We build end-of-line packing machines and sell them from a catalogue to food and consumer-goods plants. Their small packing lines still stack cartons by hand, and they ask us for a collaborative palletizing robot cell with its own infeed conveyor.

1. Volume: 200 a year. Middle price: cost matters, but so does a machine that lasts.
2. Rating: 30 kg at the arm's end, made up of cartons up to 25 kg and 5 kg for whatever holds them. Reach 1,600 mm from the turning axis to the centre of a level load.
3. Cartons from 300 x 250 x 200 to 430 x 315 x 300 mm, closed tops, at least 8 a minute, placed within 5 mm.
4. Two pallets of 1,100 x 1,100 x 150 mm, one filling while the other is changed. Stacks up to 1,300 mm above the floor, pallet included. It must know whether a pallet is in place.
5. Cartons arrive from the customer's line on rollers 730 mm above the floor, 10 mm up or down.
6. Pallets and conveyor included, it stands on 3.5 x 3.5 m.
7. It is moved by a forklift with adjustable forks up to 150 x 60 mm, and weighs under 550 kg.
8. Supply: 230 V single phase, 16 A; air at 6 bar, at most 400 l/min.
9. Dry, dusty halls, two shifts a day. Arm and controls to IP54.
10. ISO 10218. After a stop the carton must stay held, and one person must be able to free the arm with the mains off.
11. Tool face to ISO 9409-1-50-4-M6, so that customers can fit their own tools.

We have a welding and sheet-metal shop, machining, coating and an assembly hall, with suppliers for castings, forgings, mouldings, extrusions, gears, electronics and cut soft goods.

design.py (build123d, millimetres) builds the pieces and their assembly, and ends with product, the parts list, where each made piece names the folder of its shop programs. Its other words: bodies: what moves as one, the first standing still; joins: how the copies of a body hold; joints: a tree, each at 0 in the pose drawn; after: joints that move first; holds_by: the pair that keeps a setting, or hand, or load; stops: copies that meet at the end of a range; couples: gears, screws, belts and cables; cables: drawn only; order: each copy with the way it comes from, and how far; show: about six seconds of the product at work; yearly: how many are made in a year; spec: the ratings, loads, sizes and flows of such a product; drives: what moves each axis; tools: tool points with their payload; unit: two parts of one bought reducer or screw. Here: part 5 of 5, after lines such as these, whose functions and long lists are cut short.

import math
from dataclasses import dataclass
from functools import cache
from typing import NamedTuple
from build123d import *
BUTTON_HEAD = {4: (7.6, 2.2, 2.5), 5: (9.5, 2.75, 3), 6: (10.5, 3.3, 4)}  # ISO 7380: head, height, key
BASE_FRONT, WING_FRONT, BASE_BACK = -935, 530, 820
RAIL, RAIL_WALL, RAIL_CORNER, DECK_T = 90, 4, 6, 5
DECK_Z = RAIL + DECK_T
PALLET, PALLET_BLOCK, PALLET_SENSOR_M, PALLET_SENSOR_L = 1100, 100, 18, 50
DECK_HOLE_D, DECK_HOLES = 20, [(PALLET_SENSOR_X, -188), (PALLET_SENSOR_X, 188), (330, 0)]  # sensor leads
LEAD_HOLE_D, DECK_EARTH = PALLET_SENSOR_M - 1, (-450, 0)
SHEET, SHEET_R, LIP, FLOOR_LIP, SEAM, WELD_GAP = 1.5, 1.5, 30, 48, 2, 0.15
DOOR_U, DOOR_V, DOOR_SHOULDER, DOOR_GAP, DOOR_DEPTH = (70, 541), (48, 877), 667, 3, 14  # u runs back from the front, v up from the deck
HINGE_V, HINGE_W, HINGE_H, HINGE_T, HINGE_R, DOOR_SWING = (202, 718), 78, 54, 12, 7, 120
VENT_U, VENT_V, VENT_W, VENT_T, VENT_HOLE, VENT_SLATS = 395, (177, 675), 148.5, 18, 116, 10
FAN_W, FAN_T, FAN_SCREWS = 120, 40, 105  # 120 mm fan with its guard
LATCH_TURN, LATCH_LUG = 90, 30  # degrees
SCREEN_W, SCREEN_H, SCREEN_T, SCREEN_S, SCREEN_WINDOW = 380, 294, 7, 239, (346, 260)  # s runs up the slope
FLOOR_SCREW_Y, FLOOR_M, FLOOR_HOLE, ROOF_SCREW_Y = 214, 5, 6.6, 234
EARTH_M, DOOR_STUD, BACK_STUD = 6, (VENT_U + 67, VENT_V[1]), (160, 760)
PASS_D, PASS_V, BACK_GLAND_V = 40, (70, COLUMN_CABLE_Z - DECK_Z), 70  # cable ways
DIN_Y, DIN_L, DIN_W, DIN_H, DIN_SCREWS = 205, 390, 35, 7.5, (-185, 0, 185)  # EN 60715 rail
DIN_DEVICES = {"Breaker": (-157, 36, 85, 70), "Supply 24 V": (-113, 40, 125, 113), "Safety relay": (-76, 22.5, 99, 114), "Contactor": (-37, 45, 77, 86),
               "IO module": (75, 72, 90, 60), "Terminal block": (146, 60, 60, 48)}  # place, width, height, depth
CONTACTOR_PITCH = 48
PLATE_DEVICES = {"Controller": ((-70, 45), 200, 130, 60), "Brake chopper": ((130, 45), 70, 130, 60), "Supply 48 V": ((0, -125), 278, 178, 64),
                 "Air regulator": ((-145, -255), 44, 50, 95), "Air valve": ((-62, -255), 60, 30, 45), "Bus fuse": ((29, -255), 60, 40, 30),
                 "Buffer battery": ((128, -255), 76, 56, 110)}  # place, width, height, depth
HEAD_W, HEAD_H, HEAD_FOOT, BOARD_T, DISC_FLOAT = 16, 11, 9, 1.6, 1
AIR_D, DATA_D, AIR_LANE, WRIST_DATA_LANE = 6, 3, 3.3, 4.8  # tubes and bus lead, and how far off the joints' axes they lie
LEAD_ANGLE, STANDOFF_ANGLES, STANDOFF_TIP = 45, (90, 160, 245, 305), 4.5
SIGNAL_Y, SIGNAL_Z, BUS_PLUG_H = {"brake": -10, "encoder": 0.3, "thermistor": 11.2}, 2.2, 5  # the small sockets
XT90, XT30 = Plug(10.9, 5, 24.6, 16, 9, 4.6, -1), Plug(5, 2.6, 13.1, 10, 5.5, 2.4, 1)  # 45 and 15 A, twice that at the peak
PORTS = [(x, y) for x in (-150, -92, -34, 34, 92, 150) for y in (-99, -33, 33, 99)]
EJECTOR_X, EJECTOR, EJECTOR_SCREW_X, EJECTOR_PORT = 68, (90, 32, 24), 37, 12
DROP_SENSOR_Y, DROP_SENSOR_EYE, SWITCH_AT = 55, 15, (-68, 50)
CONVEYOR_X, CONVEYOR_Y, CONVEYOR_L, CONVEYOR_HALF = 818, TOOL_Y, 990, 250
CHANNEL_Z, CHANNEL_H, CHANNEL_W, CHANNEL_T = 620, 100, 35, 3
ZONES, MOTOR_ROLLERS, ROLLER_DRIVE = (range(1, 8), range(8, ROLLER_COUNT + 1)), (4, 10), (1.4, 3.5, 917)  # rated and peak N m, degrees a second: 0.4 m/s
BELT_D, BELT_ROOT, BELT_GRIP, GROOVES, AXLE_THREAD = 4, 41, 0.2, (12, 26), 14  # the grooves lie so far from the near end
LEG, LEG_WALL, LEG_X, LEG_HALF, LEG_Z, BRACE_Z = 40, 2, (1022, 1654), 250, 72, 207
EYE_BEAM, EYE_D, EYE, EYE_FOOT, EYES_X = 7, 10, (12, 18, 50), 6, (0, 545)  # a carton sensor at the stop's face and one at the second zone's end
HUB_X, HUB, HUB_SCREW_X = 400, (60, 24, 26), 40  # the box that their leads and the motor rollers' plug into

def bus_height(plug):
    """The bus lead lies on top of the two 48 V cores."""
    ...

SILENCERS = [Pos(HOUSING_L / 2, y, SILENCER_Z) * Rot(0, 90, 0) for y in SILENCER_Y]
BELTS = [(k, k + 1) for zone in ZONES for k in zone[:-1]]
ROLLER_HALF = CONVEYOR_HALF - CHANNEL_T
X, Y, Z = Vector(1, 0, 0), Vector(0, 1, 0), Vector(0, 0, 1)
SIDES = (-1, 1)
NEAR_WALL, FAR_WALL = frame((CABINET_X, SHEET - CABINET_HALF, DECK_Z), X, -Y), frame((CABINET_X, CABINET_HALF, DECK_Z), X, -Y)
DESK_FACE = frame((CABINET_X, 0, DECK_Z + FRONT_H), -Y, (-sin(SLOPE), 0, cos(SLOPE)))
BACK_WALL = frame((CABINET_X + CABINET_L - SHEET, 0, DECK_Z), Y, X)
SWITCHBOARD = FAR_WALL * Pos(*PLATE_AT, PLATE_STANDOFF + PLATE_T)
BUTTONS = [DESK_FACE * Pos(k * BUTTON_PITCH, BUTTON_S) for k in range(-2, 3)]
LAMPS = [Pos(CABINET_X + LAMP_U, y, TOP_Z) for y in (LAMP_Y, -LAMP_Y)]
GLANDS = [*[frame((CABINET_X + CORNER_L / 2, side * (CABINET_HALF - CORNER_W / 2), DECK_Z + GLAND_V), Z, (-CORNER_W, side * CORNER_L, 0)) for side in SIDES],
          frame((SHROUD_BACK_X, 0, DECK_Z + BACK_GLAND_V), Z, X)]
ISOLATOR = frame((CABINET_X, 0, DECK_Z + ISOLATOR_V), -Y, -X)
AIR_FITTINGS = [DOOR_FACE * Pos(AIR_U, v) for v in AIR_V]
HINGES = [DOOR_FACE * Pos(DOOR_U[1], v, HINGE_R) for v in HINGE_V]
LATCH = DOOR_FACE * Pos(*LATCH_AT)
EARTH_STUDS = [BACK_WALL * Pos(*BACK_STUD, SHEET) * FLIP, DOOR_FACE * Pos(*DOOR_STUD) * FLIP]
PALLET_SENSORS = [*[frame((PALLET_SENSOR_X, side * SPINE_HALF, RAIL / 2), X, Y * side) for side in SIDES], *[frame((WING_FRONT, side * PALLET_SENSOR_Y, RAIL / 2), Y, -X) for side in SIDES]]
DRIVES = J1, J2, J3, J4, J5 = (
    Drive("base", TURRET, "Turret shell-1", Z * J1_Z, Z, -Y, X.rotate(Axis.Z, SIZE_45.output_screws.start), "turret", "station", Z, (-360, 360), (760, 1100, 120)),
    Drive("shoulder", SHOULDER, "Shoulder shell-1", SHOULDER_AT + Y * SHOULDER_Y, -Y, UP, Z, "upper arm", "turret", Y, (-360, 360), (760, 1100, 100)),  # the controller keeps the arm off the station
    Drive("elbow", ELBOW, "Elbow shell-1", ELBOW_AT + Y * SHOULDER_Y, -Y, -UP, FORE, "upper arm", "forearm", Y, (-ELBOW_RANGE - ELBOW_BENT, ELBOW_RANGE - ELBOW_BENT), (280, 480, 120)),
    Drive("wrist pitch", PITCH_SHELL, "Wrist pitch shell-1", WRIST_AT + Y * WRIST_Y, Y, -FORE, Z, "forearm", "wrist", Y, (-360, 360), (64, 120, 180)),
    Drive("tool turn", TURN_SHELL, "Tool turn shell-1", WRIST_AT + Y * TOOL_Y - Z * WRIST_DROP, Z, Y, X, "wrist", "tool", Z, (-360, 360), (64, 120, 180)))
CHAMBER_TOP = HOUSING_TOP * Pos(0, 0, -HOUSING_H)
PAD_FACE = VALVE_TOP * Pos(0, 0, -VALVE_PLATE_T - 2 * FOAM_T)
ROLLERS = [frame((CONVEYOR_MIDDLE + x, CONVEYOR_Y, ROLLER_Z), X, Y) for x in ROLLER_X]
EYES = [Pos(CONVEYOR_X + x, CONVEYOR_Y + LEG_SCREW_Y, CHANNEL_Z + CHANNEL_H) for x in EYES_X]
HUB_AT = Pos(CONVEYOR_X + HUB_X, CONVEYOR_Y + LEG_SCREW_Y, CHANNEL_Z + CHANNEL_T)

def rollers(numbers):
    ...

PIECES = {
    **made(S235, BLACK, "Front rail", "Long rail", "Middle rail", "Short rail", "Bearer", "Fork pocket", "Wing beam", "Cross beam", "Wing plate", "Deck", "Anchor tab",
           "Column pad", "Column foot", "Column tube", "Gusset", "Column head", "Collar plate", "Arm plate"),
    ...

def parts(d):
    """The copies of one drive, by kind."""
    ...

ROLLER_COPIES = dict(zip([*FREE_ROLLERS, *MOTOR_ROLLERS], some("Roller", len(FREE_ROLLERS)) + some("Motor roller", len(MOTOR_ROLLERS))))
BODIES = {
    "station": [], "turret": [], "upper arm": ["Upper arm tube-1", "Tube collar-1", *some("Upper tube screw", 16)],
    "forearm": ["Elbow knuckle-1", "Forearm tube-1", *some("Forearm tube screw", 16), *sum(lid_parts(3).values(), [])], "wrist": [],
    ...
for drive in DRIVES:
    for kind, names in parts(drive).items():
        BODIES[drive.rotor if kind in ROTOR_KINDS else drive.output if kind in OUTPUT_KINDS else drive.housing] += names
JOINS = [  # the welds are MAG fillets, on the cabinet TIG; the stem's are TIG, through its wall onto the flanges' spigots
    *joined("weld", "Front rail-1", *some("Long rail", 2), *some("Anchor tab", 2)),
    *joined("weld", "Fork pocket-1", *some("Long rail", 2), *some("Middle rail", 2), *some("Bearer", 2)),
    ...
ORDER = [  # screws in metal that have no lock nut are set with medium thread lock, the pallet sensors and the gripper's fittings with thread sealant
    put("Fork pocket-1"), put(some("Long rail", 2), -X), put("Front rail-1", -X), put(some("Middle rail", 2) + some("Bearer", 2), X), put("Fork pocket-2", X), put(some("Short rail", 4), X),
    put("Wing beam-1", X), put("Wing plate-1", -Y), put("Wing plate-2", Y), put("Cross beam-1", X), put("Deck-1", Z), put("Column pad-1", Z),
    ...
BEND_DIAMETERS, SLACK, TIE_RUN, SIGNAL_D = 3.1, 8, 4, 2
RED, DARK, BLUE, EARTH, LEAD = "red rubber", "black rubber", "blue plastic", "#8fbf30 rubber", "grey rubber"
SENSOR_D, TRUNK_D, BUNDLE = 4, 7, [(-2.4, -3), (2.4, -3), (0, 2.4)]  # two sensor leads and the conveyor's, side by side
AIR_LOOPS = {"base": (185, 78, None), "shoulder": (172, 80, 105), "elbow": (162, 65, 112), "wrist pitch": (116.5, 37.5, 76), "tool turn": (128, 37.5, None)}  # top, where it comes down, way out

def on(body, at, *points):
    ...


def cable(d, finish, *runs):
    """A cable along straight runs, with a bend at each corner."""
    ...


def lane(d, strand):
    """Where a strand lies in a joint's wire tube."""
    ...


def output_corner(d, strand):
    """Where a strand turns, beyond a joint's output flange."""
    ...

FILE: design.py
def air_run(d, strand):
    (top, x, way_out), y = AIR_LOOPS[d.name], lane(d, strand)[1]
    return [*output_corner(d, strand), *on(d.housing, d.at, (*lane(d, strand), top), (x, y, top), *[(x, y, way_out)] * bool(way_out))]


def over_board(d, *points):
    return on(d.housing, d.at * Pos(0, 0, d.size.board_z + BOARD_T), *points)


def at_socket(s, strand):
    """Across and above the board: where a strand lies in its plug or, the bus lead, on top of the cores."""
    return (s.way * s.plug.live * strand[1] * s.plug.pitch / 2, s.plug.height) if strand[1] else (0, bus_height(s.plug))


def from_bus_socket(at):
    return [(*at, 1), (*at, BUS_PLUG_H + BEND_DIAMETERS * DATA_D)]


def from_tube_socket(d, strand):
    b = d.size.board
    s, (y, z) = b.tube, at_socket(b.tube, strand)
    turn = s.x - s.plug.proud - BEND_DIAMETERS * s.plug.lead
    start = [(s.x + s.plug.depth, s.y + y, z), (turn, s.y + y, z)] if strand[1] else [*from_bus_socket(b.bus[0]), (turn + DATA_D, s.y + DATA_D, BUS_PLUG_H + BEND_DIAMETERS * DATA_D)]
    return [*over_board(d, *start, (turn, s.tie[1] - y, z), (s.tie[0] + TIE_RUN, s.tie[1] - y, z), (*lane(d, strand), z + SLACK)), *output_corner(d, strand)]


def from_port_socket(d, strand):
    b, (_, x, way_out) = d.size.board, AIR_LOOPS[d.name]
    s, (y, z) = b.port, at_socket(b.port, strand)
    start = [(s.x - s.plug.depth, s.y + y, z)] if strand[1] else [*from_bus_socket(b.bus[1]), (s.tie[0] - TIE_RUN / 2, s.y, z)]
    down = [(x + 2, -AIR_D - s.plug.pitch / 2 - s.plug.lead + y, way_out + DATA_D * (not strand[1]))] if way_out else []
    return [*over_board(d, *start, (s.tie[0] + 2.9 * s.plug.lead, s.y + y, z)), *on(d.housing, d.at, *down)]


def into_motor(d, across, out=0):
    """Down by the brake plate's notch to the winding."""
    z = d.size
    clear = max(z.lead_at, z.brake[0] / 2 + 2 * z.board.motor.plug.lead)
    return on(d.housing, d.at * Rot(0, 0, LEAD_ANGLE), (clear + out, across, z.plate_end + 2), (z.lead_at + out / 2, across, z.stack_z + z.stack + z.end_turn))


def drive_leads(d):
    z, b = d.size, d.size.board
    s, wire, edge, under = b.motor, b.motor.plug.lead, b.flat + 1.3 * SIGNAL_D, -BOARD_T - 8
    leads = []
    for k in (-1, 0, 1):
        y = s.y + k * s.plug.pitch
        x = max(min(b.flat, math.sqrt(b.d ** 2 / 4 - y ** 2)) + 1.3 * wire, s.x + s.plug.proud + BEND_DIAMETERS * wire)
        leads.append(cable(wire, LEAD, over_board(d, (s.x - s.plug.depth, y, s.plug.height), (x, y, s.plug.height), (x, y, under)), into_motor(d, k * wire)))
    brake_y, head_y, hot_y = SIGNAL_Y.values()
    ends = {brake_y: on(d.housing, d.at, *[(x, brake_y, z.brake_end - 4) for x in (edge, math.sqrt(z.brake[0] ** 2 / 4 - brake_y ** 2))]),
            head_y: on(d.housing, d.at, *[(x, head_y, z.brake_end + 3) for x in (edge, z.head_at + HEAD_FOOT / 2)]), hot_y: over_board(d, (edge, hot_y, under)) + into_motor(d, 0, wire)}
    return leads + [cable(SIGNAL_D, DARK, over_board(d, (b.signal_x - 4, y, SIGNAL_Z), (edge, y, SIGNAL_Z)), end) for y, end in ends.items()]


def terminal(name, x, y, k=0):
    """A place on a device's face: y is the upper (1) or lower (-1) row of a rail device."""
    if name in DIN_DEVICES:
        place, _, h, depth = DIN_DEVICES[name]
        return Vector(place + k * CONTACTOR_PITCH + x, DIN_Y + y * (h - 14) / 2, depth * 0.7 - 4)
    at, _, _, depth = PLATE_DEVICES[name]
    return Vector(*at, depth) + Vector(x, y)


def off(at, level):
    """From a terminal out to its level in front of the switchboard."""
    return on("station", SWITCHBOARD, at, (at.X, at.Y, level))


def jumper(d, finish, a, b, level):
    return cable(d, finish, off(a, level), off(b, level)[::-1])


def fixed(*points):
    return on("station", Location(), *points)


def to_the_arm(strand, at, level):
    """From the switchboard through the upper grommet into the column."""
    corner = output_corner(J1, strand)[0][1]
    return [*off(at, level), *fixed((BACK_WALL.position.X - 60, corner.Y, corner.Z))]


def behind(at, depth, more=40):
    return on("station", at, (0, 0, -depth), (0, 0, -depth - more))


def sensor_lead(k, *runs, d=SENSOR_D):
    """By the lower grommet to the IO module."""
    x, y, z = BACK_WALL.position.X, (k - 2) * 4.4, DECK_Z + PASS_V[0]
    return cable(d, DARK, *runs, fixed((x + 50, y, z), (x - 50, y, z), (x - 50, y, DECK_Z + 500)), off(terminal("IO module", 10 * k - 25, -1), 165 + 5 * k)[::-1])


def through_gland(k):
    """Up through the deck, in by the gland at the pedestal's back, and past the column."""
    y, up = BUNDLE[k]
    x, z = DECK_HOLES[2][0] + up, DECK_Z + BACK_GLAND_V + up
    return fixed((x, y, RAIL / 2 + up), (x, y, z), (190, y, z), (190, 170 + 6 * k, z), (-190, 170 + 6 * k, z))


def to_the_hub(x, at, *points):
    """Along the far rail's channel to the zone controller."""
    start = on("station", at, *points)
    p, top = start[-1][1], (HUB_AT * Pos(x, 0, HUB[2])).position
    level = top.Z + 20 + abs(x)
    return cable(SENSOR_D, DARK, start, fixed((p.X, p.Y, level), (top.X, top.Y, level), top))


def to_the_door(d, finish, at, *ends):
    """It hangs along the hinge, and twists as the door opens."""
    u, inward = DOOR_U[1] - 40 - 2 * d, -40
    return cable(d, finish, off(at, 200 + d), on("station", NEAR_WALL, (u, 800, inward - 60), (u, 780, inward)), on("door", NEAR_WALL, (u, 400, inward), *ends))


BUS = [(("power", 1), RED, terminal("Brake chopper", 20, 55)), (("power", -1), DARK, terminal("Brake chopper", 20, -55)), (("data", 0), LEAD, terminal("Controller", 90, 0))]
ISOLATOR_BACK, MAINS_IN = -SHEET - 57, behind(GLANDS[0], -35, 105)
PORT_Z, EJECTOR_SIDE = EJECTOR[2] / 2, EJECTOR[1] / 2
CABLES = [
    *[cable(XT90.lead if strand[1] else DATA_D, finish, to_the_arm(strand, at, 150 + 6 * strand[1]), from_tube_socket(J1, strand)[::-1]) for strand, finish, at in BUS],
    *[cable(b.size.board.port.plug.lead if strand[1] else DATA_D, finish, start(a, strand), end(b, strand)[::-1]) for strand, finish, _ in BUS for a, start, b, end in (
        (J1, from_port_socket, J2, from_tube_socket), (J2, from_port_socket, J3, from_port_socket), (J3, from_tube_socket, J4, from_port_socket), (J4, from_tube_socket, J5, from_port_socket))],
    *[cable(AIR_D, BLUE, to_the_arm(("air", side), terminal("Air valve", 22, 8 * side), 130 + 4 * side), *[air_run(d, ("air", side))[::way] for d, way in zip(DRIVES, (1, 1, -1, -1, -1))],
            on("tool", CHAMBER_TOP, (-side * (EJECTOR_X - EJECTOR[0] / 2 + 15), 0, PORT_Z))) for side in SIDES],
    *[lead for d in DRIVES for lead in drive_leads(d)],
    cable(DATA_D, LEAD, from_tube_socket(J5, ("data", 0)), on("tool", CHAMBER_TOP, (0, 38, PORT_Z), (-48, 38, PORT_Z), (-48, EJECTOR_SIDE, PORT_Z))),
    cable(DATA_D, LEAD, on("tool", CHAMBER_TOP, *[(side * EJECTOR_X, y, PORT_Z) for side in SIDES for y in (-EJECTOR_SIDE, -40)[::-side]])),
    cable(DATA_D, DARK, on("tool", CHAMBER_TOP, (SWITCH_AT[0], SWITCH_AT[1] - 10, PORT_Z), (SWITCH_AT[0], EJECTOR_SIDE, PORT_Z))),
    cable(DATA_D, DARK, on("tool", CHAMBER_TOP, (5.5, DROP_SENSOR_Y, 9), (EJECTOR_X, DROP_SENSOR_Y, 9), (EJECTOR_X, EJECTOR_SIDE, 9))),

    cable(13, DARK, MAINS_IN, on("station", ISOLATOR, (0, -25, -150), (0, -25, ISOLATOR_BACK))),
    cable(8, LEAD, on("station", ISOLATOR, (0, 25, ISOLATOR_BACK), (0, 25, -100)), off(terminal("Breaker", 0, 1), 140)[::-1]),
    cable(4, EARTH, on("station", ISOLATOR, (16, -25, ISOLATOR_BACK), (16, -25, -120)), off(terminal("Terminal block", -20, -1), 215)[::-1]),
    cable(4, EARTH, off(terminal("Terminal block", 20, 1), 110), on("station", EARTH_STUDS[0], (0, 0, 50), (0, 0, 12))),
    cable(4, EARTH, off(terminal("Terminal block", -10, 1), 225), fixed((*DECK_EARTH, DECK_Z + 80), (*DECK_EARTH, DECK_Z + BUTTON_HEAD[FLOOR_M][1]))),
    cable(13, LEAD, behind(GLANDS[1], -35, 185), off(terminal("Terminal block", 20, -1), 190)[::-1]),
    to_the_door(4, EARTH, terminal("Terminal block", 10, 1), (DOOR_STUD[0], 400, -40), (*DOOR_STUD, -40), (*DOOR_STUD, SHEET - 12)),
    to_the_door(3, DARK, terminal("Terminal block", 0, 1), (VENT_U, 400, -25), (VENT_U, VENT_V[0] + FAN_W / 2, -25)),
    jumper(8, LEAD, terminal("Breaker", -10, -1), terminal("Supply 48 V", -132, 0), 130),
    jumper(8, LEAD, terminal("Breaker", 10, -1), terminal("Supply 24 V", 10, -1), 125),
    jumper(4.6, RED, terminal("Supply 48 V", 132, -70), terminal("Bus fuse", 22, 0), 90),
    jumper(4.6, RED, terminal("Bus fuse", -22, 0), terminal("Contactor", -15, -1), 110),
    jumper(4.6, RED, terminal("Contactor", -15, 1), terminal("Contactor", -15, 1, 1), 100),
    jumper(4.6, RED, terminal("Contactor", 15, -1, 1), terminal("Brake chopper", -20, 55), 100),
    jumper(4.6, DARK, terminal("Supply 48 V", 132, -40), terminal("Brake chopper", -20, -55), 100),
    jumper(5, LEAD, terminal("Supply 24 V", 0, 1), terminal("Terminal block", -20, 1), 135),
    *[jumper(4, LEAD, terminal("Terminal block", 10 * k - 10, -1), at, 122 + 5 * k) for k, at in enumerate((terminal("IO module", 25, 1), terminal("Safety relay", 5, -1), terminal("Buffer battery", 30, 18)))],
    jumper(4, LEAD, terminal("Buffer battery", -30, 18), terminal("Controller", 90, 40), 140),
    jumper(3, RED, terminal("Supply 48 V", 132, -10), terminal("Terminal block", -20, -1), 105),
    jumper(3, RED, terminal("Terminal block", -10, 1), terminal("Safety relay", -5, 1), 140),
    jumper(3, RED, terminal("Safety relay", 5, -1), terminal("Terminal block", 0, -1), 150),
    jumper(3, RED, terminal("Terminal block", 0, 1), terminal("Controller", 90, -20), 115),
    *[jumper(3, LEAD, terminal("Safety relay", 5 - 10 * k, 1), terminal("Contactor", 15, 1, k), 120 + 5 * k) for k in range(2)],
    jumper(4, LEAD, terminal("Safety relay", -5, -1), terminal("Controller", -20, 58), 120),
    jumper(4, LEAD, terminal("IO module", 15, 1), terminal("Controller", 60, 58), 145),
    jumper(3, DARK, terminal("IO module", 25, -1), terminal("Air valve", -22, 0), 115),
    cable(6, LEAD, behind(DESK_FACE * Pos(0, SCREEN_S), 45), off(terminal("Controller", -90, 40), 160)[::-1]),
    cable(5, "yellow rubber", behind(BUTTONS[0], 45), off(terminal("Safety relay", -5, -1), 150)[::-1]),
    *[cable(3, LEAD, behind(at, depth), off(terminal("IO module", 6 * k - 28, 1), 170 + 5 * k)[::-1]) for k, (at, depth) in enumerate(zip(BUTTONS[1:4] + LAMPS, (45, 32, 32, 32, 32)))],
    *[cable(3, RED, behind(BUTTONS[4] * Pos(4 * side, 0), 32), off(at, 200 + 5 * side)[::-1]) for side, at in zip(SIDES, (terminal("Buffer battery", -30, -18), terminal("Terminal block", 10, -1)))],
    *[sensor_lead(k, behind(at, PALLET_SENSOR_L, 60), fixed((x, y, RAIL / 2), (x, y, DECK_Z + PASS_V[0]), (-210, y, DECK_Z + PASS_V[0])))
      for k, at, (x, y) in zip((0, 1), PALLET_SENSORS, DECK_HOLES)],
    *[sensor_lead(2 + k, behind(at, PALLET_SENSOR_L, 15), fixed((WING_FRONT + PALLET_SENSOR_L + 15, BUNDLE[k][0], RAIL / 2 + BUNDLE[k][1])), through_gland(k)) for k, at in enumerate(PALLET_SENSORS[2:])],
    *[to_the_hub(x, at, (EYE_BEAM, EYE[1] / 2, 25), (EYE_BEAM, 30, 25)) for x, at in zip((-8, 8), EYES)],
    *[to_the_hub(x, at, (0, 0, ROLLER_HALF + AXLE_THREAD), (0, 0, ROLLER_HALF + AXLE_THREAD + 14)) for x, at in zip((-20, 20), rollers(MOTOR_ROLLERS))],
    sensor_lead(4.4, on("station", HUB_AT, (0, HUB[1] / 2, HUB[2] / 2), (0, 38, HUB[2] / 2), (0, 38, -70)), fixed(
        *[(LEG_X[0] + LEG / 2 + 4, CONVEYOR_Y + LEG_HALF + LEG / 2 + 4, z) for z in (CHANNEL_Z - 70, 50)], *[(x, CONVEYOR_Y + LEG_HALF + 80, TRUNK_D / 2) for x in (LEG_X[0], LEG_X[0] - 70)],
        (BASE_BACK + 100, 0, TRUNK_D / 2), (BASE_BACK + 40, 0, RAIL / 2 + BUNDLE[2][1])), through_gland(2), d=TRUNK_D),
    *[cable(8, BLUE, behind(at, 22, 200), off(terminal("Air regulator", -16, 20 * side), 170 + 20 * side)[::-1]) for at, side in zip(AIR_FITTINGS, SIDES)],
    jumper(8, BLUE, terminal("Air regulator", 18, -18), terminal("Air valve", -22, -9), 150)]


# ================================================================ product
def belt_couple(number, pair):
    """Of two rollers, the one further from its zone's motor follows."""
    motor = next(k for k, zone in zip(MOTOR_ROLLERS, ZONES) if pair[0] in zone)
    drive, follows = sorted(pair, key=lambda k: abs(k - motor))
    return {"follows": f"roller {follows}", "drive": f"roller {drive}", "between": [ROLLER_COPIES[follows], ROLLER_COPIES[drive]], "belt": f"Round belt-{number}"}


BELT_COUPLES, RATINGS = [belt_couple(*belt) for belt in enumerate(BELTS, 1)], ("rated", "peak", "speed")
product = {
    "name": "Collaborative carton palletizing robot, five-axis arm with vacuum gripper",
    "yearly": 200,
    "pieces": PIECES,
    "bodies": BODIES,
    "joins": JOINS,
    "joints": [
        *[{"name": d.name, "type": "hinge", "on": on, "moves": moves, "at": d.origin, "axis": d.axis, "range": d.range}
          for d, on, moves in zip(DRIVES, list(BODIES), list(BODIES)[1:])],
        *[{"name": d.rotor, "type": "hinge", "on": d.housing, "moves": d.rotor, "at": d.origin + d.inward * d.size.stack_z, "axis": d.axis} for d in DRIVES],
        {"name": "door", "type": "hinge", "on": "station", "moves": "door", "at": HINGES[0].position, "axis": Z, "range": [0, DOOR_SWING], "after": {"latch": LATCH_TURN}, "holds_by": "hand"},
        {"name": "latch", "type": "hinge", "on": "door", "moves": "latch", "at": LATCH.position, "axis": Y, "range": [0, LATCH_TURN], "holds_by": ["Latch spindle-1", "Latch body-1"]},
        *[{"name": f"roller {k}", "type": "hinge", "on": "station", "moves": f"roller {k}", "at": at.position, "axis": Y} for k, at in enumerate(ROLLERS, 1)]],
    "stops": [{"joint": "door", "at": DOOR_SWING, "between": ["Hinge door leaf-1", "Hinge frame leaf-1"]},
              *[{"joint": "latch", "at": end, "between": ["Latch spindle-1", "Latch body-1"]} for end in (0, LATCH_TURN)]],
    "couples": [{"follows": d.rotor, "drive": d.name, "ratio": (d.size.ratio + 1) * (-1 if d in (J1, J2) else 1), "unit": True,
                 "between": parts(d)["Wave generator"] + parts(d)["Circular spline"]} for d in DRIVES] + BELT_COUPLES,
    "drives": [*[{"joint": d.name, "by": parts(d)["Stator"] + parts(d)["Rotor"], **dict(zip(RATINGS, d.ratings)), "brake": True} for d in DRIVES],
               *[{"joint": f"roller {k}", "by": [f"Motor roller axle-{n}", f"Motor roller-{n}"], **dict(zip(RATINGS, ROLLER_DRIVE))} for n, k in enumerate(MOTOR_ROLLERS, 1)]],
    "tools": [{"on": "Foam suction pad-2", "at": PAD_FACE.position, "payload_kg": 25}],
    "cables": CABLES,
    "order": ORDER,
    "show": [{"move": {"shoulder": -14, "elbow": -8, "wrist pitch": 22}, "seconds": 0.8},
             {"move": {"base": -85, "tool turn": 90}, "seconds": 1.2},
             {"move": {"shoulder": 37, "elbow": 14, "wrist pitch": -51, **{f"roller {k}": -600 for k in MOTOR_ROLLERS}}, "seconds": 1.1},
             {"move": {"shoulder": -14, "elbow": -8, "wrist pitch": 22}, "seconds": 1.1},
             {"move": {"base": 0, "tool turn": 0}, "seconds": 1.2},
             {"move": {"shoulder": 0, "elbow": 0, "wrist pitch": 0}, "seconds": 0.8}],
    "spec": {"grams": 433000, "volts": 230, "watts": 3300,
             "ip": 54,  # of arm, desk and vents; the cabinet stands open-bottomed on the deck, and is for dry halls
             "flows": [{"of": "air", "bar": 0.6, "bore": 2.5, "in": (PAD_FACE * Pos(*PORTS[0], 5)).position, "out": (CHAMBER_TOP * SILENCERS[0] * Pos(0, 0, 10)).position}]},  # 0.6 bar of vacuum
}
